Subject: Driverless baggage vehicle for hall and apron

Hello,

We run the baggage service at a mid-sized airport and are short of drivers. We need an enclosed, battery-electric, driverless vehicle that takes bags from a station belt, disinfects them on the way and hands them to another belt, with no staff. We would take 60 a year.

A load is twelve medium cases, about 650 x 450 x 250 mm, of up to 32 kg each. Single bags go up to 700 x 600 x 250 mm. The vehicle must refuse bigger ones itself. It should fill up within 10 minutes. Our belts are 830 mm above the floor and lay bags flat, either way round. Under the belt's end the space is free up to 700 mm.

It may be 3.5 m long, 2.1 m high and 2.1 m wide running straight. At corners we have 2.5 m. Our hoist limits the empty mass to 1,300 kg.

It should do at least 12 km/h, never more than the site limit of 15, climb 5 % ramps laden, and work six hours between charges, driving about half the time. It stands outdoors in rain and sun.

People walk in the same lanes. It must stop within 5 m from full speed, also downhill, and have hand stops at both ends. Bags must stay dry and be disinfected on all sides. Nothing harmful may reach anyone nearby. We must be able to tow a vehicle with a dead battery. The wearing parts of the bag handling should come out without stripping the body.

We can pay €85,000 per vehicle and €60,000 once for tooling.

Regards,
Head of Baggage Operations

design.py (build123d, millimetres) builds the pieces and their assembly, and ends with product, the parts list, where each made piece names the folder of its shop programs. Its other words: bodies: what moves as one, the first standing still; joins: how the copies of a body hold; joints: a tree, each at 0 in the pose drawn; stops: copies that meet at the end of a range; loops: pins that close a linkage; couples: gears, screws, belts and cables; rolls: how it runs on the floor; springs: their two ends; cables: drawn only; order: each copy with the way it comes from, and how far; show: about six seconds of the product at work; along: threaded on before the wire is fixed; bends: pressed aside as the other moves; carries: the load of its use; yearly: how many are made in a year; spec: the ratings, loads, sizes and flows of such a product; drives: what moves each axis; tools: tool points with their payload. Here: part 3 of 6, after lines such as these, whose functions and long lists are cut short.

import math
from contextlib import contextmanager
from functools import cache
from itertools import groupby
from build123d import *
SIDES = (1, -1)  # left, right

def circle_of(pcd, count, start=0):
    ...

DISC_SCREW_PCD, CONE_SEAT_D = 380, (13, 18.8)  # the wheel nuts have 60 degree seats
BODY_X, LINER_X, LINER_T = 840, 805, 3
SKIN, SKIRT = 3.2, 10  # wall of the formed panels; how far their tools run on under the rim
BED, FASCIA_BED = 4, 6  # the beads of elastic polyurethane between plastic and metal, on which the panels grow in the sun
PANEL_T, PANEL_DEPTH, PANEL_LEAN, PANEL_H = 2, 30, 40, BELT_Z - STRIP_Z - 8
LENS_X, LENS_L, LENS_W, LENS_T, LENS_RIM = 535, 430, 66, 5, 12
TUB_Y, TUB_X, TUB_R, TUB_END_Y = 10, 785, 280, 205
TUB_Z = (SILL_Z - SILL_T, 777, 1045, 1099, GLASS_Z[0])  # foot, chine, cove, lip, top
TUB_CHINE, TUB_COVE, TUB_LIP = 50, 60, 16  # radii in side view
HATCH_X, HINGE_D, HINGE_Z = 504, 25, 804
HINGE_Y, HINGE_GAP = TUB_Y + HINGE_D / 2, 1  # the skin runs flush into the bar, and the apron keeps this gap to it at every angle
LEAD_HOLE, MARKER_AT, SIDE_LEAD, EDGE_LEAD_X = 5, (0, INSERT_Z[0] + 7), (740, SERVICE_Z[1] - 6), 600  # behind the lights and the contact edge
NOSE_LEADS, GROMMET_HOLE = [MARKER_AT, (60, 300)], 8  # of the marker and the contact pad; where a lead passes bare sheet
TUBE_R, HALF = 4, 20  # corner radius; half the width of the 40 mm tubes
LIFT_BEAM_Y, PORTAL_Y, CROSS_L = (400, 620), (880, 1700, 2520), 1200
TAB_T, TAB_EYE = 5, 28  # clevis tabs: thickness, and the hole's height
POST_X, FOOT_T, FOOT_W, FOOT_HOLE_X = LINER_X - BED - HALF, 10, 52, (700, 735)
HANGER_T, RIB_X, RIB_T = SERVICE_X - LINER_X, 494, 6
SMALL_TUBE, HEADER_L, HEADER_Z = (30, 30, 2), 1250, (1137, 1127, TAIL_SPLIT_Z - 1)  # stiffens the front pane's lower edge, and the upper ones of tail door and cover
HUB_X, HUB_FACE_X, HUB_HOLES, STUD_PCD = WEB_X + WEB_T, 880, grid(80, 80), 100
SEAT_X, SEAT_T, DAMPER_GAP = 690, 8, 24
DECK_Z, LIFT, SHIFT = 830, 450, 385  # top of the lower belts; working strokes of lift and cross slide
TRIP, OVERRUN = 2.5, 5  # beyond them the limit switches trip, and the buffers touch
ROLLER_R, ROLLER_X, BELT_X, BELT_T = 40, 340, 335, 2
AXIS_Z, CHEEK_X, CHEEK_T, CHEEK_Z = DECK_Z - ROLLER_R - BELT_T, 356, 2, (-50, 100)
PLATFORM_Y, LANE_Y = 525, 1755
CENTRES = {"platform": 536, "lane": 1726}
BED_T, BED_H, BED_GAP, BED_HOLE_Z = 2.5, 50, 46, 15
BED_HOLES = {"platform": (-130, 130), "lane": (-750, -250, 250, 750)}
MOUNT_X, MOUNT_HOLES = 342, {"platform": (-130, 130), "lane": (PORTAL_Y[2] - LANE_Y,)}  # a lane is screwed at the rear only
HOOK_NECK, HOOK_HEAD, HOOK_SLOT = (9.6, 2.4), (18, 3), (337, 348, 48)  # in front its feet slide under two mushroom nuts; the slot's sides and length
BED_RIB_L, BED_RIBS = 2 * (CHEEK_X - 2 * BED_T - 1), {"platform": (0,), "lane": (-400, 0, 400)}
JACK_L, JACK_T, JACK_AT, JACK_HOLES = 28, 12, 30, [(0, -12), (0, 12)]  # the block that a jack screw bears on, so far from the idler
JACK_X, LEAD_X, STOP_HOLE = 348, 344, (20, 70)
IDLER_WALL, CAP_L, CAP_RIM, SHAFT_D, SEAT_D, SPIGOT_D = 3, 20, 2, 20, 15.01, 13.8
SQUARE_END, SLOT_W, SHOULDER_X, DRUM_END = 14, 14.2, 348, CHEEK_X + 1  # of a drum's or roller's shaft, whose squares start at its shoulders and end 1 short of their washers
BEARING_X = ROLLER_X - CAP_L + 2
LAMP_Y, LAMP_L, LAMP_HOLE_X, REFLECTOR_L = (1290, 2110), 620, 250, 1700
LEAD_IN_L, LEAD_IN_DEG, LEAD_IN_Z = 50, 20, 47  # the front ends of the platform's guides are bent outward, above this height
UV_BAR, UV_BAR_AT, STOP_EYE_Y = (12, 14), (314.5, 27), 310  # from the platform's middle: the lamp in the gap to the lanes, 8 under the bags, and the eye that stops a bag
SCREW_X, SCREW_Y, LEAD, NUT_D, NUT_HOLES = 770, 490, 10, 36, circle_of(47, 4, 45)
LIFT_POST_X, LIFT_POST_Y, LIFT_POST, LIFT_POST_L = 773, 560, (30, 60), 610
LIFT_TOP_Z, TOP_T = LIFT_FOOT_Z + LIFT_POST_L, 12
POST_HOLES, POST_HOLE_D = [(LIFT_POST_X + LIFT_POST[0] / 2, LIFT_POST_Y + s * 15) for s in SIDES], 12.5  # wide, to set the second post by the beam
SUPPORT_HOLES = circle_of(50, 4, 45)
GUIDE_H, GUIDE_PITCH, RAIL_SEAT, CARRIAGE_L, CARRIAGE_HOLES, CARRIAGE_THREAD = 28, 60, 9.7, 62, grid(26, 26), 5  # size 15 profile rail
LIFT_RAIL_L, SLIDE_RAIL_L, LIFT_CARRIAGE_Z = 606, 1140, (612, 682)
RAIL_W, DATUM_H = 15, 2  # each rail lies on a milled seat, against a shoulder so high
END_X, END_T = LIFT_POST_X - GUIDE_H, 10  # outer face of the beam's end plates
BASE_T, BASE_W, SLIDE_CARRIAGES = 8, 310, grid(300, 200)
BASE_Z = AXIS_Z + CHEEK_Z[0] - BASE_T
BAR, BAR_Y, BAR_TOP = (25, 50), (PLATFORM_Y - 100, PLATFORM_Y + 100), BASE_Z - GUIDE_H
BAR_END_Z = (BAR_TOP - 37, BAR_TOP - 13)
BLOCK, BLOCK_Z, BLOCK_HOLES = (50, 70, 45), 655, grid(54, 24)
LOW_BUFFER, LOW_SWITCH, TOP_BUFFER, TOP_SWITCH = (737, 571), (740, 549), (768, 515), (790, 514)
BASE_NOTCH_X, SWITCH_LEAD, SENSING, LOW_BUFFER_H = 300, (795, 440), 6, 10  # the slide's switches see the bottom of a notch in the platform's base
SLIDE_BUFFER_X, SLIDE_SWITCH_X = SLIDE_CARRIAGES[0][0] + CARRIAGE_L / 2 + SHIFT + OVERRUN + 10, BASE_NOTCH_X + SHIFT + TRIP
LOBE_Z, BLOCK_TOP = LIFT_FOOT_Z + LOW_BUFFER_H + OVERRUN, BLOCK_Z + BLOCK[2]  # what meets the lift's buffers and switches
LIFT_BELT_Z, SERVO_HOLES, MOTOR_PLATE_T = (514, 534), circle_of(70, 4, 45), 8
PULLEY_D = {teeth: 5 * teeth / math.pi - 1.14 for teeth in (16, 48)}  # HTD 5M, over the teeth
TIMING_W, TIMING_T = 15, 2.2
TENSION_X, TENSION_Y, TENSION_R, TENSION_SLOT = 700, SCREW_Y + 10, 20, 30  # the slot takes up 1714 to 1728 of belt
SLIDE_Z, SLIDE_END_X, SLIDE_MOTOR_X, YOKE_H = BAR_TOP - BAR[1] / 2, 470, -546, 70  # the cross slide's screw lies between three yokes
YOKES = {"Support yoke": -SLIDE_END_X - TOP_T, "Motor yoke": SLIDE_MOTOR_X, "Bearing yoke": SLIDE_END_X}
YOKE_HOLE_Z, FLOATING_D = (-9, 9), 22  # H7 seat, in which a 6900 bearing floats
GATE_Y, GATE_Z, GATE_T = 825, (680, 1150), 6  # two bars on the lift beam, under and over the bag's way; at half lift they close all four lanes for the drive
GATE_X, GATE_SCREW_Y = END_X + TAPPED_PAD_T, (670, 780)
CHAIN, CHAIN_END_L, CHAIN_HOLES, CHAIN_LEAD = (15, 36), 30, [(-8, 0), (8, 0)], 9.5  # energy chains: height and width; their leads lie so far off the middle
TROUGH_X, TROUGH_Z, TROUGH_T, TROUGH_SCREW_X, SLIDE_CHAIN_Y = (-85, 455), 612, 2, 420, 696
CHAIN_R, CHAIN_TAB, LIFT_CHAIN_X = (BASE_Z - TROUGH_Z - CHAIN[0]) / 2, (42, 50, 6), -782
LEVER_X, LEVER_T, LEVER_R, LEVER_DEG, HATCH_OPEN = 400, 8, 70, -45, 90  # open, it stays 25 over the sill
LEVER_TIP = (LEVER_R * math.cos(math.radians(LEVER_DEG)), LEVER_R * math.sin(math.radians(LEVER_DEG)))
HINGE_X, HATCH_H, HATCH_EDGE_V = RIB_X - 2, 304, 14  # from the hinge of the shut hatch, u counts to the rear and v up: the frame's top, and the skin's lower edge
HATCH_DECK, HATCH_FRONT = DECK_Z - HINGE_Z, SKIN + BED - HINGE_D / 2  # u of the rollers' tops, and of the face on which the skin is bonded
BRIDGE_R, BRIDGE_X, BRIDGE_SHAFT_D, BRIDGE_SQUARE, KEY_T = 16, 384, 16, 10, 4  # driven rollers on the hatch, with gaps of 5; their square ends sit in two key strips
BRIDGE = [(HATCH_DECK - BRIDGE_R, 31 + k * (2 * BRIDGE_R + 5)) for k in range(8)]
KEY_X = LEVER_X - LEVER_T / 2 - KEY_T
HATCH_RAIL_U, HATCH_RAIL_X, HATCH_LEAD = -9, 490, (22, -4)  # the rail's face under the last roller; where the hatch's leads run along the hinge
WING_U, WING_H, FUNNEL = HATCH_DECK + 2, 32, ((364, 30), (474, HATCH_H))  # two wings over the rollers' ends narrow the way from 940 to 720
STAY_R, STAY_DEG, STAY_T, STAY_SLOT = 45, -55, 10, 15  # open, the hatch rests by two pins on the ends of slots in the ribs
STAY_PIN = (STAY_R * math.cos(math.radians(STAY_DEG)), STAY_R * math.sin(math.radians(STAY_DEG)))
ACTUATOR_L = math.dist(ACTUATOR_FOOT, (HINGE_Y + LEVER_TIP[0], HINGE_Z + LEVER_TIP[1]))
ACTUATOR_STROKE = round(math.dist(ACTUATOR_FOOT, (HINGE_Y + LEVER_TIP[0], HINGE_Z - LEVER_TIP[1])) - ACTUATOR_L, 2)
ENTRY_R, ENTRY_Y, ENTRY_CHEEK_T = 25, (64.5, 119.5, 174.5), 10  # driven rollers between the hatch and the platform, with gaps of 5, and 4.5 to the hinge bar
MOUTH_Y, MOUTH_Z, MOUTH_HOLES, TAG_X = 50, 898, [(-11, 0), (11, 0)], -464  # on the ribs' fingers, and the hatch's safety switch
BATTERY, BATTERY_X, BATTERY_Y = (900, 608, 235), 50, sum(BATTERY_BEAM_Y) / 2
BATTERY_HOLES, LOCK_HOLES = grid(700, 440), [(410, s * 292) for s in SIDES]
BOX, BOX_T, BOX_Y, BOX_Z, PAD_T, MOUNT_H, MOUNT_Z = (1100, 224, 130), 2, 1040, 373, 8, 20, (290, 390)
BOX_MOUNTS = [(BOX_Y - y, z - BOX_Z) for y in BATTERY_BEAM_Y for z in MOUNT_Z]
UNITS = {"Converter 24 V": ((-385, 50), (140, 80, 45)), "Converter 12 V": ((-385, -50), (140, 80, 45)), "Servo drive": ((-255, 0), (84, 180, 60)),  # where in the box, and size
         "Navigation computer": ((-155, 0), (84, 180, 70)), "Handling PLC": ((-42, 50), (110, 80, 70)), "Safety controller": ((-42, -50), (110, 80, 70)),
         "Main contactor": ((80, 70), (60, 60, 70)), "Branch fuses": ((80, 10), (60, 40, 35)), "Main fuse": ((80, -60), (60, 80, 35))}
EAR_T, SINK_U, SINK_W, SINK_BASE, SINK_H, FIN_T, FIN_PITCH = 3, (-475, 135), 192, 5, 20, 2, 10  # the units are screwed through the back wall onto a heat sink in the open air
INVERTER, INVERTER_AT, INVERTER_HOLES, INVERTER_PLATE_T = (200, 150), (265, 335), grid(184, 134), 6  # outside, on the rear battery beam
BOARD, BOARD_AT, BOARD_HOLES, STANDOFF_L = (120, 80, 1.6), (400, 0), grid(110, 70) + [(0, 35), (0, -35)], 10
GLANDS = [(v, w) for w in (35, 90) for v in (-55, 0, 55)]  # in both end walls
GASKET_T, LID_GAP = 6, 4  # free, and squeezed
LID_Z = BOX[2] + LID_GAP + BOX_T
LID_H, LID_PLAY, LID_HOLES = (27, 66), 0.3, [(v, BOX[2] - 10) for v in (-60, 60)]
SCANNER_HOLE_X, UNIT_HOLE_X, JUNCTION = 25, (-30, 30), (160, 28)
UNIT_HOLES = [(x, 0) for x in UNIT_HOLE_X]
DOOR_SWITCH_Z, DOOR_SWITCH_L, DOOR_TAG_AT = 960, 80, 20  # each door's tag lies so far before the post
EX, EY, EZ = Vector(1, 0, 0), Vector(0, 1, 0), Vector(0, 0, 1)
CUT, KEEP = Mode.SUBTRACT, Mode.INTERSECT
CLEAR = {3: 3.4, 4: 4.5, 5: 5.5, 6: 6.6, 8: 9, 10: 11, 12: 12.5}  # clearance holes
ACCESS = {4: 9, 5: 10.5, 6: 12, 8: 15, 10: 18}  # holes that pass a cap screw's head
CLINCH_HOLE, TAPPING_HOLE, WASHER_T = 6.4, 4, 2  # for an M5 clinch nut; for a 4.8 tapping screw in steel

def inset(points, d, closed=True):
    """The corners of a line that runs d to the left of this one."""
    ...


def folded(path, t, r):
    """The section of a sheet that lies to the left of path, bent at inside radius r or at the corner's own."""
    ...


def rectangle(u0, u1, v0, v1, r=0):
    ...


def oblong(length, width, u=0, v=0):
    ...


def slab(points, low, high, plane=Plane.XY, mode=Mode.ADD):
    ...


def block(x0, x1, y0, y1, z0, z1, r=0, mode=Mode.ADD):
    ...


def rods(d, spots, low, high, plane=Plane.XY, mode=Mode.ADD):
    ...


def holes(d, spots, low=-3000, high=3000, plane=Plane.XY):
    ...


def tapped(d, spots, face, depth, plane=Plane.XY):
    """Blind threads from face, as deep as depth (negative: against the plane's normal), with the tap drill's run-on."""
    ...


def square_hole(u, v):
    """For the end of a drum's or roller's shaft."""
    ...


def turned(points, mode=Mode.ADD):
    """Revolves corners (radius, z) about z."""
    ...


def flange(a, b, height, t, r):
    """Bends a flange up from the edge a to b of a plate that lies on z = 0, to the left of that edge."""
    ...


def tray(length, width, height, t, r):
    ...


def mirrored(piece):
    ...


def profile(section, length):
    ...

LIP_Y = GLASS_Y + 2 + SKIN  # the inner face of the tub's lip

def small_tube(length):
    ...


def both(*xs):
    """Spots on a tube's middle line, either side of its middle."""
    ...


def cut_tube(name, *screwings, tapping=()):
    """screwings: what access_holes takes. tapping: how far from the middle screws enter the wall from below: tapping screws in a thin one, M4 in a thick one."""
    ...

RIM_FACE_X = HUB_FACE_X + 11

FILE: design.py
# ======== Conveyors: x across, y toward the rear, the rollers' axes at z = 0

def cheek(kind, beyond=0):
    """A conveyor's left side with its guide and foot; at the rear it runs on beyond the belt."""
    half, (low, high) = CENTRES[kind] / 2, CHEEK_Z
    reach, outer = half + ROLLER_R + BELT_T, CHEEK_X + CHEEK_T
    slab(folded([(MOUNT_X - 14, low), (outer, low), (outer, high)], CHEEK_T, CHEEK_T), -reach - beyond, reach, Plane.XZ)
    slab([(-reach, low), (reach + beyond, low), (reach + beyond, high, 12), (-reach, high, 12)], 0, BODY_X, Plane.YZ, KEEP)
    for s in SIDES:
        slab(oblong(30, SLOT_W, s * (half + 2)), 0, BODY_X, Plane.YZ, CUT)
    holes(CLEAR[5], [(y, BED_HOLE_Z) for y in BED_HOLES[kind]] + [(s * (half - JACK_AT), z) for s in SIDES for y, z in JACK_HOLES], plane=Plane.YZ)
    holes(CLINCH_HOLE, [(MOUNT_X, y) for y in sorted({s * y for y in MOUNT_HOLES[kind] for s in SIDES})])
    return half, reach


def make_lane_cheek():
    """The same piece serves both sides."""
    with BuildPart() as side:
        half, reach = cheek("lane")
        holes(CLEAR[5], [(s * (half + STOP_HOLE[0]), STOP_HOLE[1]) for s in SIDES], plane=Plane.YZ)
        for s in SIDES:
            block(*HOOK_SLOT[:2], *sorted((s * (reach - HOOK_SLOT[2]), s * (reach + 10))), CHEEK_Z[0], CHEEK_Z[0] + CHEEK_T, 4, CUT)  # for the mushroom nut in front, and the drum's lead at the rear
    return side.part


def make_left_platform_cheek():
    (low, high), relief = CHEEK_Z, 4
    with BuildPart() as side:
        half, reach = cheek("platform", UV_BAR_AT[0] + UV_BAR[0] / 2 - CENTRES["platform"] / 2 - ROLLER_R - BELT_T)
        knee, way = Vector(CHEEK_X, LEAD_IN_L - reach), Vector(0, -1).rotate(Axis.Z, LEAD_IN_DEG)
        block(0, BODY_X, -reach, knee.Y + relief, LEAD_IN_Z - relief, high, mode=CUT)
        slab(folded([tuple(knee + step)[:2] for step in (EY * relief, Vector(), way * relief)], CHEEK_T, 2 * CHEEK_T), LEAD_IN_Z, high)
        slab([(relief, LEAD_IN_Z), (LEAD_IN_L, LEAD_IN_Z, 4), (LEAD_IN_L, high, 25), (relief, high)], -CHEEK_T, 0, Plane(knee, x_dir=way, z_dir=way.cross(EZ)))
        slab(oblong(10, 34, LEAD_X, half + 10), low, low + CHEEK_T, mode=CUT)  # for the leads
        holes(CLEAR[5], [(STOP_EYE_Y, STOP_HOLE[1])], plane=Plane.YZ)
        holes(CLEAR[4], [UV_BAR_AT], plane=Plane.YZ)
    return side.part


def make_right_platform_cheek():
    return mirrored(make_left_platform_cheek())


def slider_bed(kind):
    """Face down."""
    with BuildPart() as bed:
        tray(2 * CHEEK_X, CENTRES[kind] - 2 * BED_GAP, BED_H, BED_T, BED_T)
        holes(CLINCH_HOLE, [(y, ROLLER_R - BED_HOLE_Z) for y in BED_HOLES[kind]], plane=Plane.YZ)
    return bed.part


def make_lane_bed():
    return slider_bed("lane")


def make_platform_bed():
    return slider_bed("platform")


def make_bed_rib():
    return small_tube(BED_RIB_L)


def make_jack_block():
    with BuildPart() as abutment:
        block(-JACK_L / 2, JACK_L / 2, -HALF, HALF, -JACK_T, 0, 2)
        holes(5, JACK_HOLES)
    return abutment.part


def make_drum_block():
    """Takes the drum's torque from its square end; the drum's axis is at the origin."""
    with BuildPart() as seat:
        block(-JACK_AT - JACK_L / 2, 22, -HALF, HALF, SHOULDER_X - CHEEK_X, 0, 2)
        square_hole(0, 0)
        holes(5, [(-JACK_AT, z) for y, z in JACK_HOLES])
    return seat.part


def make_mushroom_nut():
    (neck, gap), (head, t) = HOOK_NECK, HOOK_HEAD
    with BuildPart() as nut:
        turned([(2.5, 0), (neck / 2, 0), (neck / 2, gap), (head / 2 - 1, gap), (head / 2, gap + 1), (head / 2, gap + t), (2.5, gap + t)])
    return nut.part


def conveyor_belt(kind):
    with BuildPart() as belt:
        for r, mode in ((ROLLER_R + BELT_T, Mode.ADD), (ROLLER_R, CUT)):
            slab(oblong(CENTRES[kind] + 2 * r, 2 * r), -BELT_X, BELT_X, Plane.YZ, mode)
    return belt.part


def make_lane_belt():
    return conveyor_belt("lane")


def make_platform_belt():
    return conveyor_belt("platform")


def make_end_stop():
    """Its legs lie in the cheeks; two flanges to the rear stiffen it."""
    back, high, x = 22, 24, CHEEK_X - 8
    with BuildPart() as stop:
        slab(folded([(back + 20, -high), (back, -high), (back, high), (back + 20, high)], PANEL_T, PANEL_T), -x, x, Plane.YZ)
        slab([(-x, 0), (x, 0), (x, back + 9), (x - 50, back + 20), (50 - x, back + 20), (-x, back + 9)], -50, 50, mode=KEEP)
        slab(folded([(CHEEK_X, -18), (CHEEK_X, back), (-CHEEK_X, back), (-CHEEK_X, -18)], PANEL_T, PANEL_T), PANEL_T - high, high - PANEL_T)
        holes(CLINCH_HOLE, [(0, 0)], plane=Plane.YZ)
    return stop.part


def drum_shaft(r):
    """The fixed shaft with the stator; square ends take the torque."""
    with BuildPart() as shaft:
        rods(SHAFT_D, [(0, 0)], -SHOULDER_X, SHOULDER_X)
        block(-SQUARE_END / 2, SQUARE_END / 2, -SQUARE_END / 2, SQUARE_END / 2, -DRUM_END, DRUM_END)
        rods(2 * r - 20, [(0, 0)], -ROLLER_X + 20, ROLLER_X - 20)
        for s in SIDES:
            holes(8, [(0, 0)], *sorted((s * (CHEEK_X - 16), s * (CHEEK_X + 5))))
    return shaft.part


def drum_shell(r):
    """Its crown and lagging are not drawn."""
    with BuildPart() as shell:
        turned(rectangle(SHAFT_D / 2 + 0.05, r, -ROLLER_X, ROLLER_X))
        holes(2 * r - 8, [(0, 0)], -ROLLER_X + 19.9, ROLLER_X - 19.9)
    return shell.part


def make_drum_motor():
    return drum_shaft(ROLLER_R)


def make_drum_shell():
    return drum_shell(ROLLER_R)


def make_entry_roller_motor():
    return drum_shaft(ENTRY_R)


def make_entry_roller_shell():
    return drum_shell(ENTRY_R)


TUBE_END, TUBE_SEAT_R = ROLLER_X - CAP_RIM, ROLLER_R - IDLER_WALL + 0.5
TUBE_SEAT = [(TUBE_SEAT_R + 0.5, 0), (TUBE_SEAT_R, -0.5), (TUBE_SEAT_R, -CAP_L), (ROLLER_R - IDLER_WALL, -CAP_L - 0.5)]  # bored in both ends
CAP_R = TUBE_SEAT_R + 0.04  # pressed into the tube


def make_idler_tube():
    end = [(ROLLER_R, TUBE_END)] + [(r, TUBE_END + z) for r, z in TUBE_SEAT]
    with BuildPart() as shell:
        turned(end + [(r, -z) for r, z in end[::-1]])
    return shell.part


CAP_OUTSIDE = [(CAP_R - 1, 0), (CAP_R, -2), (CAP_R, CAP_RIM - CAP_L), (ROLLER_R, CAP_RIM - CAP_L), (ROLLER_R, -CAP_L)]
CAP_INSIDE = [(16.6, 0), (15.99, -0.6), (15.99, -11), (13.5, -11), (13.5, -CAP_L)]  # seat of a 6002 bearing


def make_idler_cap():
    with BuildPart() as cap:
        turned(CAP_OUTSIDE[::-1] + CAP_INSIDE)
    return cap.part


IDLER_END = CHEEK_X + 5
IDLER_PROFILE = [(SPIGOT_D / 2 - 0.5, IDLER_END), (SPIGOT_D / 2, IDLER_END - 0.5), (SPIGOT_D / 2, CHEEK_X + 0.1), (SEAT_D / 2, CHEEK_X - 0.9), (SEAT_D / 2, BEARING_X), (SHAFT_D / 2, BEARING_X)]


def make_idler_shaft():
    with BuildPart() as shaft:
        turned([(0, IDLER_END)] + IDLER_PROFILE + [(r, -z) for r, z in IDLER_PROFILE[::-1]] + [(0, -IDLER_END)])
        holes(6, [(0, s * JACK_X) for s in SIDES], plane=Plane.YZ)
    return shaft.part


def ring(inner, outer, width):
    with BuildPart() as part:
        turned(rectangle(inner / 2, outer / 2, 0, width))
    return part.part


def make_idler_bearing_inner():
    return ring(15, 20.4, 9)


def make_idler_bearing_outer():
    return ring(20.5, 32, 9)


def make_photo_eye():
    with BuildPart() as eye:
        block(-16, 16, -10, 10, 0, 6, 3)
        holes(5, [(0, 0)])
    return eye.part


def make_reflector():
    """Its back lies on z = 0. Its slotted ends slide under two screws, and the rear one clamps it."""
    with BuildPart() as trough:
        slab(folded([(62, -28), (42, 0), (-42, 0), (-62, -28)], 1, 2), -REFLECTOR_L / 2, REFLECTOR_L / 2, Plane.XZ)
        for s in SIDES:
            slab(oblong(CLEAR[5], 2 * (REFLECTOR_L / 2 + PORTAL_Y[1] - PORTAL_Y[2]) + CLEAR[5], 0, s * REFLECTOR_L / 2), -1, 0, mode=CUT)
        holes(CLEAR[4], [(0, y - PORTAL_Y[1] + s * LAMP_HOLE_X) for y in LAMP_Y for s in SIDES])
    return trough.part


def make_uv_lamp_batten():
    with BuildPart() as batten:
        block(-LAMP_L / 2, LAMP_L / 2, -15, 15, 0, 7, 3)
        for s in SIDES:
            slab([(s * 275, 7), (s * LAMP_L / 2, 7), (s * 290, 29, 4), (s * 275, 29)], -12, 12, Plane.XZ)
        rods(3, [(s * 7, 27) for s in SIDES], -280, 280, Plane.YZ)  # guard wires, which keep a soft bag off the tube
        holes(4, both(LAMP_HOLE_X))
        holes(16, [(0, 16)], -285, 285, Plane.YZ)
    return batten.part


def make_uv_lamp_tube():
    with BuildPart() as lamp:
        rods(16, [(0, 16)], -285, 285, Plane.YZ)
    return lamp.part


def make_uv_bar():
    """Its window looks along +z."""
    w, h = UV_BAR
    with BuildPart() as bar:
        slab([(-w / 2, -h / 2), (w / 2, -h / 2), (w / 2, h / 2, 2), (-w / 2, h / 2, 2)], -CHEEK_X, CHEEK_X, Plane.YZ)
        block(-BELT_X, BELT_X, -3, 3, h / 2 - 0.5, h / 2, 2, CUT)
        for s in SIDES:
            holes(4, [(0, 0)], *sorted((s * (CHEEK_X - 8), s * CHEEK_X)), Plane.YZ)
    return bar.part


# ======== Lift and cross slide

def rail_holes(length):
    count = int((length - 12) // GUIDE_PITCH) + 1
    return [(GUIDE_PITCH * (k - (count - 1) / 2), 0) for k in range(count)]


def rail_section(play):
    half = [(7.5 + play, -play), (7.5 + play, 6.8), (5.5 + play, 8.7), (5.5 + play, 10.2), (7.5 + play, 12), (7.5 + play, 15 + play)]
    return half + [(-u, v) for u, v in half[::-1]]


def guide_rail(length):
    with BuildPart() as rail:
        slab(rail_section(0), -length / 2, length / 2, Plane.YZ)
        holes(CLEAR[4], rail_holes(length))
        holes(7.5, rail_holes(length), RAIL_SEAT, 16)
    return rail.part

def make_lift_rail():
    return guide_rail(LIFT_RAIL_L)


def make_slide_rail():
    return guide_rail(SLIDE_RAIL_L)


def carriage():
    with BuildPart() as runner:
        block(-20, 20, -17, 17, 4.3, GUIDE_H)
        block(-CARRIAGE_L / 2, CARRIAGE_L / 2, -16.5, 16.5, 4.3, GUIDE_H - 1.2)
        slab(rail_section(0.08), -40, 40, Plane.YZ, CUT)
        holes(4, CARRIAGE_HOLES, GUIDE_H - CARRIAGE_THREAD, GUIDE_H)
    return runner.part


def make_lift_carriage():
    return carriage()


def make_slide_carriage():
    return carriage()


def make_left_lift_foot():
    """Its top is milled level when the frame is welded."""
    with BuildPart() as foot:
        block(TENSION_X - 18, LINER_X, LIFT_BEAM_Y[0] - HALF + 6, LIFT_BEAM_Y[1] + HALF - 6, -FOOT_T / 2, FOOT_T / 2, 4)
        holes(40.5, [(SCREW_X, SCREW_Y)])
        holes(5, [(SCREW_X + u, SCREW_Y + v) for u, v in SUPPORT_HOLES])
        holes(POST_HOLE_D, POST_HOLES)
        holes(LEAD_HOLE + 1, [SWITCH_LEAD])
        slab(oblong(CLEAR[10], TENSION_SLOT, TENSION_X, TENSION_Y), -FOOT_T, FOOT_T, mode=CUT)
        holes(4, [LOW_BUFFER])
        holes(8, [LOW_SWITCH])
    return foot.part


def make_right_lift_foot():
    return mirrored(make_left_lift_foot())


def make_lift_motor_plate():
    with BuildPart() as plate:
        block(-50, 50, LIFT_BEAM_Y[0] - 14 - SCREW_Y, LIFT_BEAM_Y[1] + 14 - SCREW_Y, 0, MOTOR_PLATE_T, 6)
        holes(50.3, [(0, 0)])
        holes(CLEAR[5], SERVO_HOLES)
    return plate.part


def make_lift_post():
    """x up, the rail's seat on z = 0."""
    half, (deep, wide) = LIFT_POST_L / 2, LIFT_POST
    with BuildPart() as post:
        block(-half, half, -wide / 2, wide / 2, -deep, 0)
        block(-half, half, RAIL_W / 2, wide / 2, 0, DATUM_H)
        tapped(4, rail_holes(LIFT_RAIL_L), 0, -9)
        ends = [(y - LIFT_POST_Y, -deep / 2) for x, y in POST_HOLES]
        tapped(10, ends, -half, 22, Plane.YZ)
        tapped(8, ends, half, -16, Plane.YZ)
    return post.part


def make_lift_head():
    """Holds the screw's floating bearing; drawn from above for the left side, and turned over for the right."""
    with BuildPart() as head:
        block(SCREW_X - 17, LIFT_POST_X + LIFT_POST[0], SCREW_Y - 20, LIFT_POST_Y + LIFT_POST[1] / 2, -TOP_T / 2, TOP_T / 2, 6)
        holes(FLOATING_D, [(SCREW_X, SCREW_Y)])
        holes(CLEAR[8], POST_HOLES)
        holes(4, [TOP_BUFFER])
        holes(8, [TOP_SWITCH])
    return head.part


BLOCK_SCREWS = [(SCREW_Y + u, BLOCK_Z + BLOCK[2] / 2 + v) for u, v in BLOCK_HOLES]
CARRIAGE_SCREWS = [(LIFT_POST_Y + u, z + v) for z in LIFT_CARRIAGE_Z for u, v in CARRIAGE_HOLES]
BAR_SCREWS = [(y, z) for y in BAR_Y for z in BAR_END_Z]
GATE_SCREWS = [(y, GATE_Z[0]) for y in GATE_SCREW_Y]


def make_beam_end_plate():
    """Drawn in side view."""
    front, rear, low, lobe = BAR_Y[0] - 16, GATE_SCREW_Y[1] + HALF, BAR_TOP - BAR[1] - 2, LOBE_Z
    with BuildPart() as plate:
        slab([(front, low, 6), (LIFT_POST_Y - 24, low, 10), (LIFT_POST_Y - 24, lobe, 4), (LIFT_POST_Y + 24, lobe, 4), (LIFT_POST_Y + 24, low, 10), (rear, low, 6), (rear, BAR_TOP + 8, 6), (front, BAR_TOP + 8, 6)], 0, END_T)
        holes(CLEAR[8], BAR_SCREWS + GATE_SCREWS)
        holes(CLEAR[6], BLOCK_SCREWS)
        holes(CLEAR[4], CARRIAGE_SCREWS)
    return plate.part


def make_gate_bar():
    return cut_tube("Gate bar")


def make_gate_side():
    """An arm and an upright; drawn in side view."""
    front, (low, high) = GATE_SCREW_Y[0] - HALF, GATE_Z
    with BuildPart() as side:
        slab([(front, low - HALF, 3), (GATE_Y + HALF, low - HALF, 3), (GATE_Y + HALF, high + HALF, 3), (GATE_Y - HALF, high + HALF, 3), (GATE_Y - HALF, low + HALF, 20), (front, low + HALF, 3)], 0, GATE_T)
        holes(CLEAR[8], GATE_SCREWS)
    return side.part


def make_chain_tab():
    """Carries an end of the lift's chain, which runs along x."""
    w, h, t = CHAIN_TAB
    with BuildPart() as tab:
        block(-h / 2, h / 2, -w / 2, w / 2, -t, 0, 2)
        holes(CLEAR[4], CHAIN_HOLES)
    return tab.part


TROUGH_Y = BAR_Y[1] + BAR[0] / 2
SLIDE_CHAIN_HOLES = [(CHAIN_END_L / 2 + u, SLIDE_CHAIN_Y) for u, v in CHAIN_HOLES]


def make_chain_trough():
    """Hangs behind the rear slide bar; the cross slide's chain lies in it."""
    floor, back = TROUGH_Z - TROUGH_T, SLIDE_CHAIN_Y + CHAIN[1] / 2 + 6
    with BuildPart() as trough:
        slab(folded([(TROUGH_Y, SLIDE_Z + 15), (TROUGH_Y, floor), (back, floor), (back, floor + 30)], TROUGH_T, TROUGH_T), *TROUGH_X, Plane.YZ)
        holes(CLEAR[4], SLIDE_CHAIN_HOLES)
        holes(CLEAR[4], [(x, SLIDE_Z) for x in UNIT_HOLE_X], plane=Plane.XZ)
        holes(CLEAR[5], [(TROUGH_SCREW_X, SLIDE_Z)], plane=Plane.XZ)
    return trough.part


def chain_end():
    """An end bracket, which grips the two leads; it is screwed on at z = 0, and the chain leaves toward +x."""
    h, w = CHAIN
    with BuildPart() as bracket:
        block(-CHAIN_END_L / 2, CHAIN_END_L / 2, -w / 2, w / 2, 0, h, 2)
        holes(10, [(s * CHAIN_LEAD, h / 2) for s in SIDES], plane=Plane.YZ)
        holes(4, CHAIN_HOLES, 0, 12)
    return bracket.part


def make_lift_chain_end():
    return chain_end()


def make_slide_chain_end():
    return chain_end()


def nut_block(reach):
    """The nut's flange seats on z = 0; the block is screwed on at reach from the axis."""
    w, l, h = BLOCK
    with BuildPart() as housing:
        block(-reach, w / 2, -l / 2, l / 2, 0, h)
        holes(NUT_D + 0.1, [(0, 0)])
        tapped(6, NUT_HOLES, 0, 14)
        tapped(6, [(u, h / 2 + v) for u, v in BLOCK_HOLES], -reach, 14, Plane.YZ)
    return housing.part


def make_lift_nut_block():
    return nut_block(BLOCK[0] / 2)


def make_slide_nut_block():
    return nut_block(BASE_Z - SLIDE_Z)


YOKE_SCREWS = [(x + TOP_T / 2, z) for x in YOKES.values() for z in YOKE_HOLE_Z]


def make_slide_bar():
    """The rail's seat lies on z = 0."""
    half = END_X - END_T
    with BuildPart() as bar:
        block(-half, half, -BAR[0] / 2, BAR[0] / 2, -BAR[1], 0)
        block(-SLIDE_RAIL_L / 2, SLIDE_RAIL_L / 2, RAIL_W / 2, BAR[0] / 2, 0, DATUM_H)
        tapped(4, rail_holes(SLIDE_RAIL_L), 0, -9)
        tapped(6, both(SLIDE_BUFFER_X), 0, -14)
        holes(8, both(SLIDE_SWITCH_X), -16, 0)  # M8 x 1
        holes(7, both(SLIDE_SWITCH_X))
        for s in SIDES:
            tapped(8, [(0, z - BAR_TOP) for z in BAR_END_Z], s * half, -s * 17, Plane.YZ)
        holes(CLEAR[6], [(x, z - BAR[1] / 2) for x, z in YOKE_SCREWS], plane=Plane.XZ)
        holes(CLEAR[4], [(x, -BAR[1] / 2) for x in UNIT_HOLE_X], plane=Plane.XZ)
        holes(5, [(TROUGH_SCREW_X, -BAR[1] / 2)], plane=Plane.XZ)
    return bar.part


def yoke(bore, d=0, spots=()):
    """A plate between the two slide bars."""
    half = (BAR_Y[1] - BAR_Y[0] - BAR[0]) / 2
    with BuildPart() as plate:
        side = [(half - 30, -YOKE_H / 2, 10), (half, -BAR[1] / 2), (half, BAR[1] / 2), (half - 30, YOKE_H / 2, 10)]
        slab(side + [(-p[0], -p[1], *p[2:]) for p in side], 0, TOP_T)
        holes(bore, [(0, 0)])
        if spots:
            holes(d, spots)
        for s in SIDES:
            tapped(6, [(v, TOP_T / 2) for v in YOKE_HOLE_Z], s * half, -s * 17, Plane.YZ)
    return plate.part


def make_support_yoke():
    return yoke(40.5, 5, SUPPORT_HOLES)


def make_motor_yoke():
    return yoke(50.3, CLEAR[5], SERVO_HOLES)


def make_bearing_yoke():
    return yoke(FLOATING_D)


BASE_CARRIAGE_HOLES = [(x + u, y + v) for x, y in SLIDE_CARRIAGES for u, v in CARRIAGE_HOLES]
BASE_MOUNT_HOLES = [(s * MOUNT_X, y) for s in SIDES for y in MOUNT_HOLES["platform"]]
BASE_NUT_HOLES = [(v, u) for u, v in BLOCK_HOLES]


def make_platform_base():
    with BuildPart() as base:
        block(-CHEEK_X - CHEEK_T, CHEEK_X + CHEEK_T, -BASE_W / 2, BASE_W / 2, 0, BASE_T, 8)
        for s in SIDES:
            block(*sorted((s * 50, s * 310)), -65, 65, 0, BASE_T, 25, CUT)
            block(*sorted((s * BASE_NOTCH_X, s * BODY_X)), BAR_Y[1] - PLATFORM_Y - 15, BAR_Y[1] - PLATFORM_Y + 15, 0, BASE_T, 4, CUT)
        block(-8, CHAIN_END_L + 8, 100, SLIDE_CHAIN_Y + CHAIN[1] / 2 - PLATFORM_Y, 0, BASE_T, 6)  # for the chain's end
        holes(CLEAR[4], BASE_CARRIAGE_HOLES + [(x, y - PLATFORM_Y) for x, y in SLIDE_CHAIN_HOLES])
        holes(CLEAR[5], BASE_MOUNT_HOLES)
        holes(CLEAR[6], BASE_NUT_HOLES)
    return base.part


# ---- Bought parts of lift and slide

def ball_screw(tail, length):
    """Its support unit stands on z = 0, and the plate of its floating bearing at length."""
    with BuildPart() as screw:
        turned([(0, -tail), (6, -tail), (6, -24), (7.5, -24), (7.5, 20), (10, 20), (10, length - 2), (6.2, length - 2), (6.2, length + 3), (5, length + 3), (5, length + TOP_T), (0, length + TOP_T)])
    return screw.part


def make_lift_screw():
    return ball_screw(67, LIFT_POST_L)


def make_slide_screw():
    return ball_screw(44, 2 * SLIDE_END_X)


def ball_nut():
    with BuildPart() as nut:
        turned([(10, -10), (29, -10), (29, 0), (NUT_D / 2, 0), (NUT_D / 2, 41), (10, 41)])
        block(-22, 22, -30, 30, -10, 41, mode=KEEP)
        holes(CLEAR[6], NUT_HOLES, -10, 0)
    return nut.part


def make_lift_nut():
    return ball_nut()


def make_slide_nut():
    return ball_nut()


def make_shaft_coupling():
    with BuildPart() as coupling:
        turned([(7, -18), (15, -18), (15, -5), (13, -5), (13, 5), (15, 5), (15, 18), (6, 18), (6, 0), (7, 0)])
    return coupling.part


def make_screw_support():
    with BuildPart() as unit:
        block(-26, 26, -26, 26, 0, 15, 6)
        rods(40, [(0, 0)], -17, 0)
        holes(22.1, [(0, 0)])
        holes(CLEAR[5], SUPPORT_HOLES)
    return unit.part


def make_screw_support_sleeve():
    with BuildPart() as sleeve:
        turned([(7.5, -24), (14, -24), (14, -17.05), (11, -17.05), (11, 15.05), (14, 15.05), (14, 20), (7.5, 20)])
    return sleeve.part


def make_screw_bearing_inner():
    return ring(10, 13.8, 6)


def make_screw_bearing_outer():
    return ring(13.9, 22, 6)


def pulley(teeth, bore, hub, rows=(0,)):
    """Flanged for 15 mm belts, whose middles lie at rows; hub: its diameter and its ends."""
    r = PULLEY_D[teeth] / 2
    with BuildPart() as wheel:
        rods(hub[0], [(0, 0)], *hub[1:])
        for z in rows:
            turned([(0, z - 9), (r + 3, z - 9), (r + 3, z - 8), (r, z - 8), (r, z + 8), (r + 3, z + 8), (r + 3, z + 9), (0, z + 9)])
        holes(bore, [(0, 0)])
    return wheel.part


def make_screw_pulley():
    return pulley(48, 12, (30, 0, 29))


def make_lift_motor_pulley():
    return pulley(16, 14, (24, -18, 11), (0, LIFT_BELT_Z[1] - LIFT_BELT_Z[0]))


def timing_belt(wheels):
    """Round wheels (centre, radius) in counter-clockwise order; a negative radius runs on its back. Its teeth are not drawn."""
    with BuildPart() as belt:
        for grow, mode in ((TIMING_T, Mode.ADD), (0, CUT)):
            pairs = list(zip(wheels, wheels[1:] + wheels[:1]))
            normals = [math.atan2((b - a).Y, (b - a).X) - math.acos((r - q) / (b - a).length) for (a, r), (b, q) in pairs]
            on_rim = lambda wheel, angle: wheel[0] + Vector(math.cos(angle), math.sin(angle)) * (wheel[1] + grow)
            with BuildSketch(Plane.XY.offset(-TIMING_W / 2)):
                with BuildLine():
                    for (wheel, after), start, end in zip(pairs, normals[-1:] + normals, normals):
                        lap = (end - start) % math.copysign(math.tau, wheel[1])
                        ThreePointArc(*(on_rim(wheel, start + lap * share) for share in (0, 0.5, 1)))
                        Line(on_rim(wheel, end), on_rim(after, end))
                make_face()
            extrude(amount=TIMING_W, dir=EZ, mode=mode)
    return belt.part


def make_lift_belt():
    return timing_belt([(Vector(), PULLEY_D[16] / 2), (Vector(SCREW_X, 0), PULLEY_D[48] / 2), (Vector(TENSION_X, TENSION_Y - SCREW_Y), -TENSION_R - TIMING_T)])


def make_tension_stud():
    """Its shoulder bears on z = 0."""
    with BuildPart() as axle:
        turned([(0, -59.5), (10, -59.5), (10, -58.1), (6, -58.1), (6, -12.9), (10, -12.9), (10, 0), (5, 0), (5, 24), (0, 24)])
    return axle.part


def make_tension_roller():
    with BuildPart() as roller:
        turned(rectangle(6.05, TENSION_R, -58, -13))
    return roller.part


def servo(length):
    """A 60 mm servo, its flange on z = 0 and its shaft toward +z."""
    with BuildPart() as motor:
        block(-30, 30, -30, 30, -length + 28, 0, 5)
        rods(56, [(0, 0)], -length, -length + 28)  # encoder
        block(-10, 10, 28, 42, -length + 32, -length + 62, 3)  # socket
        rods(50, [(0, 0)], 0, 3)
        holes(14.1, [(0, 0)], -30, 3)
        holes(5, SERVO_HOLES, -12, 0)
    return motor.part


def servo_shaft():
    with BuildPart() as shaft:
        rods(14, [(0, 0)], -29.9, 30)
    return shaft.part


def make_lift_motor():
    return servo(170)


def make_lift_motor_shaft():
    return servo_shaft()


def make_slide_motor():
    return servo(110)


def make_slide_motor_shaft():
    return servo_shaft()


def buffer(d, height, thread, stud):
    with BuildPart() as rubber:
        turned([(0, -stud), (thread / 2, -stud), (thread / 2, 0), (d / 2, 0), (d / 2, height, 1), (0, height)])
    return rubber.part


def make_lower_lift_buffer():
    return buffer(15, LOW_BUFFER_H, 4, 10)


def make_upper_lift_buffer():
    return buffer(15, LIFT_TOP_Z - LIFT - OVERRUN - BLOCK_TOP, 4, 10)


def make_slide_buffer():
    return buffer(20, 20, 6, 12)


def make_limit_switch():
    """Its sensing face at the origin, looking along +z."""
    with BuildPart() as switch:
        rods(8, [(0, 0)], -40, 0)
    return switch.part


# ======== Hatch, about its hinge

def make_hinge_bar():
    with BuildPart() as bar:
        rods(HINGE_D, [(0, 0)], -HINGE_X, HINGE_X, Plane.YZ)
        for s in SIDES:
            tapped(10, [(0, 0)], s * HINGE_X, -s * 19, Plane.YZ)
    return bar.part


def arm_tip(centre, degrees, r):
    """The two rounded corners of an arm that points this way."""
    return [(*tuple(Vector(*centre) + Vector(r, across).rotate(Axis.Z, degrees))[:2], r - 2) for across in (-r, r)]


def make_hatch_lever():
    """A side of the roller bridge that runs on as its lever; drawn in side view. Where bags pass, it stays 2 under the rollers' tops."""
    low, step = HATCH_DECK - 2, 106
    with BuildPart() as lever:
        slab([(HATCH_FRONT, 8), (5, -7), *arm_tip(LEVER_TIP, LEVER_DEG, 14), (WING_U, 24, 10), (WING_U, step), (low, step + 6), (low, HATCH_H, 14),
              (HATCH_RAIL_U, HATCH_H), (HATCH_RAIL_U, HATCH_H - 36), (HATCH_FRONT, HATCH_H - 54)], -LEVER_T / 2, LEVER_T / 2)
        holes(HINGE_D, [(0, 0)])
        holes(12.2, [LEVER_TIP])
        holes(CLEAR[6], BRIDGE)
        holes(GROMMET_HOLE, [HATCH_LEAD])
    return lever.part


def make_stay_arm():
    """Welded on an end of the hinge bar; drawn in side view."""
    with BuildPart() as arm:
        slab([(0, 6), (7, -7), *arm_tip(STAY_PIN, STAY_DEG, 12), (16, 16, 6), (0, 16, 2)], 0, STAY_T)
        holes(HINGE_D, [(0, 0)])
        holes(10, [STAY_PIN])
    return arm.part


def make_hatch_rail():
    return small_tube(2 * HATCH_RAIL_X)


def hatch_wing():
    """x outward, y up the shut hatch. Its wall steers the bags; a leg stands on the rail."""
    (root, tip), t = FUNNEL, CHEEK_T
    outer, narrow, leg = HATCH_RAIL_X - 2 * t, -TAG_X + 14, HATCH_H - 36
    slab([root, (narrow, root[1], 6), (narrow, 130), (outer, 150), (outer, HATCH_H), tip], 0, t)
    flange(tip, root, WING_H, t, t)
    slab(folded([(outer - 1, t), (HATCH_RAIL_X, t), (HATCH_RAIL_X, HATCH_RAIL_U - WING_U)][::-1], t, t), -HATCH_H, -leg, Plane.XZ)
    holes(ACCESS[6], [(BRIDGE[-1][1], BRIDGE[-1][0] - WING_U)], plane=Plane.YZ)


def make_left_hatch_wing():
    with BuildPart() as wing:
        hatch_wing()
        mirror(about=Plane.YZ, mode=Mode.REPLACE)
    return wing.part


def make_right_hatch_wing():
    with BuildPart() as wing:
        hatch_wing()
        holes(CLEAR[5], [(-TAG_X, MOUTH_Z - HINGE_Z + u) for u, v in MOUTH_HOLES])
    return wing.part


def make_key_strip():
    """Drawn in side view."""
    (u, first), side = BRIDGE[0], BRIDGE_SQUARE + 0.2
    with BuildPart() as strip:
        block(u - 12, u + 12, first - 14, HATCH_H - 2, 0, KEY_T, 8)
        for u, v in BRIDGE:
            block(u - side / 2, u + side / 2, v - side / 2, v + side / 2, 0, KEY_T, mode=CUT)
    return strip.part


BRIDGE_END, BRIDGE_THREAD = KEY_X + KEY_T - 0.5, 14


def make_hatch_roller_motor():
    with BuildPart() as shaft:
        rods(BRIDGE_SHAFT_D, [(0, 0)], -KEY_X, KEY_X)
        block(-BRIDGE_SQUARE / 2, BRIDGE_SQUARE / 2, -BRIDGE_SQUARE / 2, BRIDGE_SQUARE / 2, -BRIDGE_END, BRIDGE_END)
        rods(2 * BRIDGE_R - 9, [(0, 0)], 20 - BRIDGE_X, BRIDGE_X - 20)
        for s in SIDES:
            holes(6, [(0, 0)], *sorted((s * (BRIDGE_END - BRIDGE_THREAD), s * BRIDGE_END)))
    return shaft.part


def make_hatch_roller_shell():
    """Its sleeve is not drawn."""
    with BuildPart() as shell:
        turned(rectangle(BRIDGE_SHAFT_D / 2 + 0.05, BRIDGE_R, -BRIDGE_X, BRIDGE_X))
        holes(2 * BRIDGE_R - 6, [(0, 0)], 19.9 - BRIDGE_X, BRIDGE_X - 19.9)
    return shell.part


def make_hatch_bead():
    """Runs up both levers, and fills the groove between skin and hinge bar, so that no edge is left there."""
    outside, inside = -HINGE_D / 2, HATCH_FRONT - BED
    with BuildPart() as bead:
        slab([(outside, 3), (HATCH_FRONT, 3), (HATCH_FRONT, HATCH_EDGE_V + 6), (inside, HATCH_EDGE_V + 6), (inside, HATCH_EDGE_V), (outside, HATCH_EDGE_V)], -HINGE_X, HINGE_X, Plane.YZ)
        for s in SIDES:
            block(s * LEVER_X - LEVER_T / 2, s * LEVER_X + LEVER_T / 2, inside, HATCH_FRONT, HATCH_EDGE_V, TUB_Z[2] - TUB_COVE / 2 - HINGE_Z)
        holes(HINGE_D, [(0, 0)], plane=Plane.YZ)
    return bead.part


def make_hatch_rail_bead():
    """Between the rail's lower face and the skin's slope."""
    cove, lip = (Vector(y - HINGE_Y, z + 0.47 * SKIN - HINGE_Z) for y, z in ((TUB_Y + SKIN, TUB_Z[2]), (LIP_Y, TUB_Z[3])))
    on_skin = lambda u: (u, cove.Y + (u - cove.X) * (lip - cove).Y / (lip - cove).X)
    front, low = HATCH_RAIL_U - SMALL_TUBE[0], HATCH_H - SMALL_TUBE[1]
    with BuildPart() as bead:
        slab([on_skin(front + 4), (front + 14, low), (front + 14, low + 14), (front, low + 14), on_skin(front - 12)], 4 - BRIDGE_X, BRIDGE_X - 4, Plane.YZ)
        slab(rectangle(front, HATCH_RAIL_U, low, HATCH_H, TUBE_R), -HATCH_RAIL_X, HATCH_RAIL_X, Plane.YZ, CUT)
    return bead.part


def make_hatch_switch():
    with BuildPart() as switch:
        block(-18, 18, -12, 12, 0, 13, 3)
        holes(5, MOUTH_HOLES, 0, 10)
    return switch.part


def make_hatch_switch_tag():
    return make_hatch_switch()


def make_hatch_bush():
    with BuildPart() as bush:
        turned([(6.03, -1), (10, -1), (10, 0), (7.02, 0), (7.02, RIB_T), (6.03, RIB_T)])
    return bush.part


def make_hatch_actuator():
    """Its rear pin lies along y."""
    with BuildPart() as housing:
        block(-12, 12, -DAMPER_GAP / 2 + 0.45, DAMPER_GAP / 2 - 0.45, -12, 26, 3)
        block(-21, 21, -18, 58, 26, 56, 16)
        rods(33, [(0, 0)], 56, 172)
        rods(38, [(0, 38)], 56, 130)
        holes(20.1, [(0, 0)], 50, 180)
        holes(26.2, [(0, 0)], 50, 56 + ACTUATOR_STROKE)
        holes(12.2, [(0, 0)], plane=Plane.XZ)
    return housing.part


def make_hatch_actuator_rod():
    with BuildPart() as rod:
        rods(20, [(0, 0)], 50, ACTUATOR_L - 48)
        rods(26, [(0, 0)], 50, 56)
        slab([(-12, ACTUATOR_L - 48), (12, ACTUATOR_L - 48), (12, ACTUATOR_L + 12, 12), (-12, ACTUATOR_L + 12, 12)], -DAMPER_GAP / 2 - TAB_T, DAMPER_GAP / 2 + TAB_T, Plane.XZ)
        block(-13, 13, -LEVER_T / 2 - 0.3, LEVER_T / 2 + 0.3, ACTUATOR_L - 40, ACTUATOR_L + 13, mode=CUT)
        holes(12.2, [(0, ACTUATOR_L)], plane=Plane.XZ)
    return rod.part


# ======== Electrics

def unit_holes(name):
    (u, v), (w, h, deep) = UNITS[name]
    return [(s * (w / 2 + 5), s * (h / 2 - 10)) for s in SIDES]


UNIT_SCREWS = [(UNITS[name][0][0] + u, UNITS[name][0][1] + v) for name in UNITS for u, v in unit_holes(name)]
STANDOFFS = [(BOARD_AT[0] + u, BOARD_AT[1] + v) for u, v in BOARD_HOLES]


def make_control_box():
    """Its back lies on z = 0. The sealant that closes its corners is not drawn."""
    with BuildPart() as box:
        tray(*BOX, BOX_T, BOX_T)
        holes(CLEAR[8], BOX_MOUNTS)
        holes(CLEAR[4], UNIT_SCREWS)
        holes(4.2, STANDOFFS)
        holes(25.3, GLANDS, plane=Plane.YZ)  # M25 glands
        holes(CLINCH_HOLE, LID_HOLES, plane=Plane.YZ)
    return box.part


def make_control_box_lid():
    """Face down. The deep flanges keep it straight on its gasket; the shallow ones clear the glands."""
    length, width = (size + 2 * (BOX_T + LID_PLAY) for size in BOX[:2])
    with BuildPart() as lid:
        tray(length, width, LID_H[1], BOX_T, BOX_T)
        for s in SIDES:
            block(*sorted((s * (length / 2 - BOX_T), s * length)), -width, width, LID_H[0], LID_H[1], mode=CUT)
        holes(CLEAR[5], [(v, LID_Z - w) for v, w in LID_HOLES], plane=Plane.YZ)
    return lid.part


FIN_V = [FIN_PITCH * (k + 0.5) for k in range(-10, 10)]
SINK_SECTION = [(SINK_W / 2, 0), (-SINK_W / 2, 0)] + [(v + side * FIN_T / 2, -depth) for v in FIN_V for side, depth in ((-1, SINK_BASE), (-1, SINK_H), (1, SINK_H), (1, SINK_BASE))][1:-1]


def make_heat_sink():
    """Its fins lie along the draught; its face is on z = 0."""
    with BuildPart() as sink:
        slab(SINK_SECTION, *SINK_U, Plane.YZ)
        holes(4, UNIT_SCREWS)
    return sink.part


def make_lid_gasket():
    """The box's rim squeezes it by a third."""
    rim = rectangle(-BOX[0] / 2, BOX[0] / 2, -BOX[1] / 2, BOX[1] / 2, 4)
    with BuildPart() as gasket:
        slab(rim, 0, GASKET_T)
        slab(inset(rim, 12), 0, GASKET_T, mode=CUT)
    return gasket.part


def unit(name, fins=0):
    w, h, deep = UNITS[name][1]
    with BuildPart() as case:
        block(-w / 2, w / 2, -h / 2, h / 2, 0, deep - 12, 5)
        block(-w / 2 + 6, w / 2 - 6, h / 2 - 22, h / 2 - 6, deep - 12, deep, 2)  # row of terminals and sockets
        for k in range(fins):
            x = (w - 20) * (k / (fins - 1) - 0.5)
            block(x - 1.5, x + 1.5, -h / 2 + 6, h / 2 - 30, deep - 12, deep - 2)
        for u, v in unit_holes(name):
            block(u - 7, u + 7, v - 5, v + 5, 0, EAR_T, 1)
        holes(CLEAR[4], unit_holes(name))
    return case.part


def make_traction_inverter():
    """Sealed, with its foot on z = 0; a fan blows on its fins."""
    w, h = INVERTER
    with BuildPart() as case:
        block(-w / 2, w / 2, -h / 2, h / 2, 0, 8, 6)
        block(16 - w / 2, w / 2 - 16, -h / 2, h / 2, 8, 58, 6)
        with Locations((0, -20, 70)), GridLocations(11, 1, 15, 1):
            Box(3, 104, 24)
        block(-46, 46, -66, 26, 82, 104, 6)
        holes(84, [(0, -20)], 96, 104)
        holes(CLEAR[6], INVERTER_HOLES)
    return case.part


def make_main_contactor():
    return unit("Main contactor")


def make_main_fuse():
    return unit("Main fuse")


def make_branch_fuses():
    return unit("Branch fuses")


def make_converter_24_v():
    return unit("Converter 24 V", 10)


def make_converter_12_v():
    return unit("Converter 12 V", 10)


def make_servo_drive():
    return unit("Servo drive", 6)


def make_navigation_computer():
    return unit("Navigation computer", 8)


def make_handling_plc():
    return unit("Handling PLC")


def make_safety_controller():
    return unit("Safety controller")


def make_io_board():
    with BuildPart() as board:
        block(-BOARD[0] / 2, BOARD[0] / 2, -BOARD[1] / 2, BOARD[1] / 2, 0, BOARD[2])
        holes(3.2, BOARD_HOLES)
    return board.part


def make_board_standoff():
    return ring(3, 4.2, STANDOFF_L)


def make_cable_gland():
    with BuildPart() as gland:
        with BuildSketch():
            RegularPolygon(16, 6)
        extrude(amount=5)
        turned([(0, -10), (12.5, -10), (12.5, 5), (14, 5), (14, 24, 5), (0, 24)])
        holes(20, [(0, 0)])
    return gland.part


def thin_nut(d, across, height):
    with BuildPart() as nut:
        with BuildSketch():
            RegularPolygon(across / 2, 6, major_radius=False)
        extrude(amount=height)
        holes(d, [(0, 0)])
    return nut.part


def make_gland_nut():
    return thin_nut(25, 30, 5)


def make_box_mount():
    with BuildPart() as mount:
        add(buffer(30, MOUNT_H, 8, PAD_T - 1))
        holes(8, [(0, 0)], MOUNT_H - 11, MOUNT_H)
    return mount.part


def make_battery():
    w, l, h = BATTERY
    with BuildPart() as pack:
        block(-w / 2, w / 2, -l / 2, l / 2, 0, h, 12)
        fillet(pack.faces().sort_by(Axis.Z)[0].edges(), 3)
        block(w / 2, w / 2 + 30, 180, 260, 140, 190, 4)  # power and CAN socket
        slab(rectangle(w / 2 - 10, w / 2 + 45, -100, 100, 8), 150, 166)  # handle
        block(w / 2, w / 2 + 32, -86, 86, 150, 166, 4, CUT)
        holes(8, BATTERY_HOLES + LOCK_HOLES, 0, 18)
    return pack.part


def make_safety_scanner():
    """Looks toward -y; it hangs upside down."""
    with BuildPart() as scanner:
        block(-40, 40, -18, 62, 0, 45, 8)
        with Locations((0, 22, 45)):
            Cone(32, 38, 30, align=(Align.CENTER, Align.CENTER, Align.MIN))
        rods(78, [(0, 22)], 75, 82)
        holes(6, both(SCANNER_HOLE_X), 0, 14)
    return scanner.part


def small_unit(length, height, lenses):
    """Screwed to a 40 mm tube at z = 0."""
    with BuildPart() as case:
        block(-length / 2, length / 2, -14, 18, 0, height, 4)
        for x in lenses:
            rods(20, [(x, height / 2)], 14, 18, Plane.XZ)
        holes(4, UNIT_HOLES, 0, 12)
    return case.part


def make_door_switch():
    """It senses toward +y."""
    return small_unit(DOOR_SWITCH_L, 30, ())


def make_door_switch_tag():
    with BuildPart() as tag:
        block(-18, 18, -12, 12, 0, 6, 3)
    return tag.part


def make_docking_camera():
    return small_unit(160, 30, (-60, 60))


def make_tag_reader():
    return small_unit(90, 44, (0,))


def make_navigation_receiver():
    return small_unit(110, 22, ())


def make_junction_box():
    return small_unit(*JUNCTION, ())


def make_bag_gauge():
    return small_unit(80, 30, (-15, 15))


def make_sounder():
    return small_unit(80, 40, (0,))


def make_grommet():
    with BuildPart() as grommet:
        turned([(3.6, -2), (13, -2, 1), (13, 0), (10.1, 0), (10.1, 8), (9, 10), (3.6, 10)])
    return grommet.part


def make_lead_grommet():
    """The sheet's middle lies on z = 0."""
    half = [(2, 2.5), (5, 2.5), (5.5, 1), (GROMMET_HOLE / 2, 1)]
    with BuildPart() as grommet:
        turned(half + [(r, -z) for r, z in half[::-1]])
    return grommet.part


def lamp_module():
    with BuildPart() as module:
        slab(oblong(LENS_L - 6, LENS_W - 6), -10, 0)
    return module.part


def make_head_lamp():
    return lamp_module()


def make_tail_lamp():
    return lamp_module()


def make_stop_button():
    with BuildPart() as button:
        turned([(0, -14), (11, -14), (11, 0), (15, 0), (15, 12), (9, 14), (9, 20), (20, 22), (20, 32, 7), (0, 35)])
    return button.part


def make_contact_block():
    """Screws onto a 22 mm head from behind the panel."""
    with BuildPart() as contacts:
        rods(30, [(0, 0)], 0, 14)
        block(-15, 15, -15, 15, 14, 44, 2)
        holes(22, [(0, 0)], 0, 14)
    return contacts.part


def make_isolator():
    with BuildPart() as switch:
        turned([(0, -14), (11, -14), (11, 0), (30, 0), (30, 10, 3), (0, 10)])
        block(-28, 28, -7, 7, 10, 32, 5)
    return switch.part


def make_isolator_contacts():
    with BuildPart() as contacts:
        block(-32, 32, -32, 32, 0, 34, 6)
        holes(22, [(0, 0)], 0, 14)
    return contacts.part


def make_brake_release_handle():
    with BuildPart() as handle:
        turned([(0, -14), (11, -14), (11, 0), (16, 0), (16, 6), (5, 8), (5, 24), (0, 24)])
        rods(14, [(0, 24)], -35, 35, Plane.YZ)
    return handle.part


def make_brake_release_body():
    """Screws onto the handle from behind the cover; the cable leaves along its axis."""
    with BuildPart() as body:
        turned([(0, 0), (15, 0), (15, 46), (5, 50), (5, 60), (0, 60)])
        holes(22, [(0, 0)], 0, 14)
    return body.part


def make_charging_socket():
    with BuildPart() as socket:
        turned([(0, -30), (17.8, -30), (17.8, 0), (26, 0), (26, 14, 3), (0, 14)])
    return socket.part


def make_charging_socket_nut():
    return thin_nut(35.6, 46, 8)


def make_contact_edge():
    return profile([(0, -18), (14, -18), (30, -8, 6), (30, 8, 6), (14, 18), (0, 18)], 1280)


# ======== Standard fasteners: a screw's shank points to -z, a nut stands on z = 0

CAP_HEADS = {4: (7, 3), 5: (8.5, 4), 6: (10, 5), 8: (13, 6), 10: (16, 8)}  # across, key
HEX_HEADS = {6: (10, 4), 12: (18, 7.5)}  # across, high
BUTTON_HEADS = {4: (7.6, 2.2, 2.5), 5: (9.5, 2.75, 3), 6: (10.5, 3.3, 4), 8: (14, 4.4, 5)}  # across, high, key


def shank(d, length):
    return [(0, -length), (d / 2 - 0.6, -length), (d / 2, 0.6 - length), (d / 2, 0)]


def key_socket(across, low, high):
    slab(circle_of(across / math.cos(math.pi / 6), 6), low, high, mode=CUT)


def make_cap_screw(d, length):
    across, key = CAP_HEADS[d]
    with BuildPart() as screw:
        turned(shank(d, length) + [(across / 2, 0), (across / 2, 0.9 * d), (across / 2 - 0.1 * d, d), (0, d)])
        key_socket(key, 0.45 * d, d)
    return screw.part


def make_button_screw(d, length):
    across, high, key = BUTTON_HEADS[d]
    with BuildPart() as screw:
        turned(shank(d, length) + [(across / 2, 0), (across / 2, 0.15 * high), (across * 0.42, 0.55 * high), (across * 0.22, high), (0, high)])
        key_socket(key, 0.35 * high, high)
    return screw.part


def make_hex_bolt(d, length):
    across, high = HEX_HEADS[d]
    with BuildPart() as bolt:
        turned(shank(d, length) + [(0, 0)])
        slab(circle_of(across / math.cos(math.pi / 6), 6), 0, high)
    return bolt.part

def lock_nut(d, across, height, ring_height):
    with BuildPart() as nut:
        add(thin_nut(d, across, height))
        turned([(d / 2, height), (0.47 * across, height), (0.4 * across, height + ring_height), (d / 2, height + ring_height)])
    return nut.part


def make_lock_nut():
    return lock_nut(12, 18, 10.8, 3.6)


def make_tension_nut():
    return lock_nut(10, 16, 8.4, 3)


def make_switch_nut():
    return thin_nut(8, 13, 4)


def make_wheel_nut():
    """Its cone sinks 4 under z = 0, the wheel's face."""
    small, large = CONE_SEAT_D
    flare = (large - small) / 2 / (RIM_FACE_X - HUB_FACE_X - 6)
    with BuildPart() as nut:
        add(thin_nut(12, 19, 12))
        turned([(6, -4), (large / 2 - 4 * flare, -4), (large / 2 + 3 * flare, 3), (large / 2 + 3 * flare, 11), (9.5, 12), (6, 12)], KEEP)
        turned([(6, -4), (large / 2 - 4 * flare, -4), (large / 2, 0), (6, 0)])
    return nut.part


def make_jam_nut():
    return thin_nut(12, 18, 6)


def make_left_hand_jam_nut():
    return make_jam_nut()


def make_clinch_nut():
    with BuildPart() as nut:
        turned([(2.5, -0.9), (CLINCH_HOLE / 2, -0.9), (CLINCH_HOLE / 2, 0), (4.35, 0), (4.35, 2), (2.5, 2)])
    return nut.part


def make_large_washer():
    return ring(8.4, 24, WASHER_T)


def make_tapping_screw():
    with BuildPart() as screw:
        turned([(0, -13), (0.5, -13), (2.4, -9.2), (2.4, 0), (4.55, 0), (4.55, 2.3), (2.5, 3.6), (0, 3.6)])
    return screw.part


def make_board_screw():
    with BuildPart() as screw:
        turned(shank(3, 6) + [(2.8, 0), (2.8, 1.1), (1.6, 2.4), (0, 2.4)])
    return screw.part


def make_hinge_screw():
    """ISO 7379, its shoulder's end on z = 0."""
    with BuildPart() as screw:
        turned(shank(10, 16) + [(6, 0), (6, 10), (9, 10), (9, 18.4), (0, 18.4)])
        key_socket(6, 13.6, 20)
    return screw.part


# ======== Assembly: each function places its copies in the order of assembly, and lists their joins and joints

PLACES, BODIES, ORDER = {}, {"frame": []}, []
JOINS, JOINTS, LOOPS, STOPS, COUPLES, SPRINGS, DRIVES, ROLLING = [], [], [], [], [], [], [], []
BENCH = [ORDER]  # the steps of the vehicle, and of the groups being built aside
HAND = {1: "left", -1: "right"}
HERE = [(0, 0)]


def numbers(vector):
    return [round(c, 4) + 0.0 for c in Vector(vector)]


def at(x=0, y=0, z=0, up=EZ, right=None):
    """A place whose z axis points along up, and its x axis along right."""
    up = Vector(up)
    return Plane((x, y, z), x_dir=right or (EY if abs(up.X) > 0.99 else EX), z_dir=up).location


def on(frame, spots, z=0, flip=False):
    """Places at spots (u, v), at height z in a frame; flip turns them over."""
    return [frame * Location((u, v, z), (180 * flip, 0, 0)) for u, v in spots]
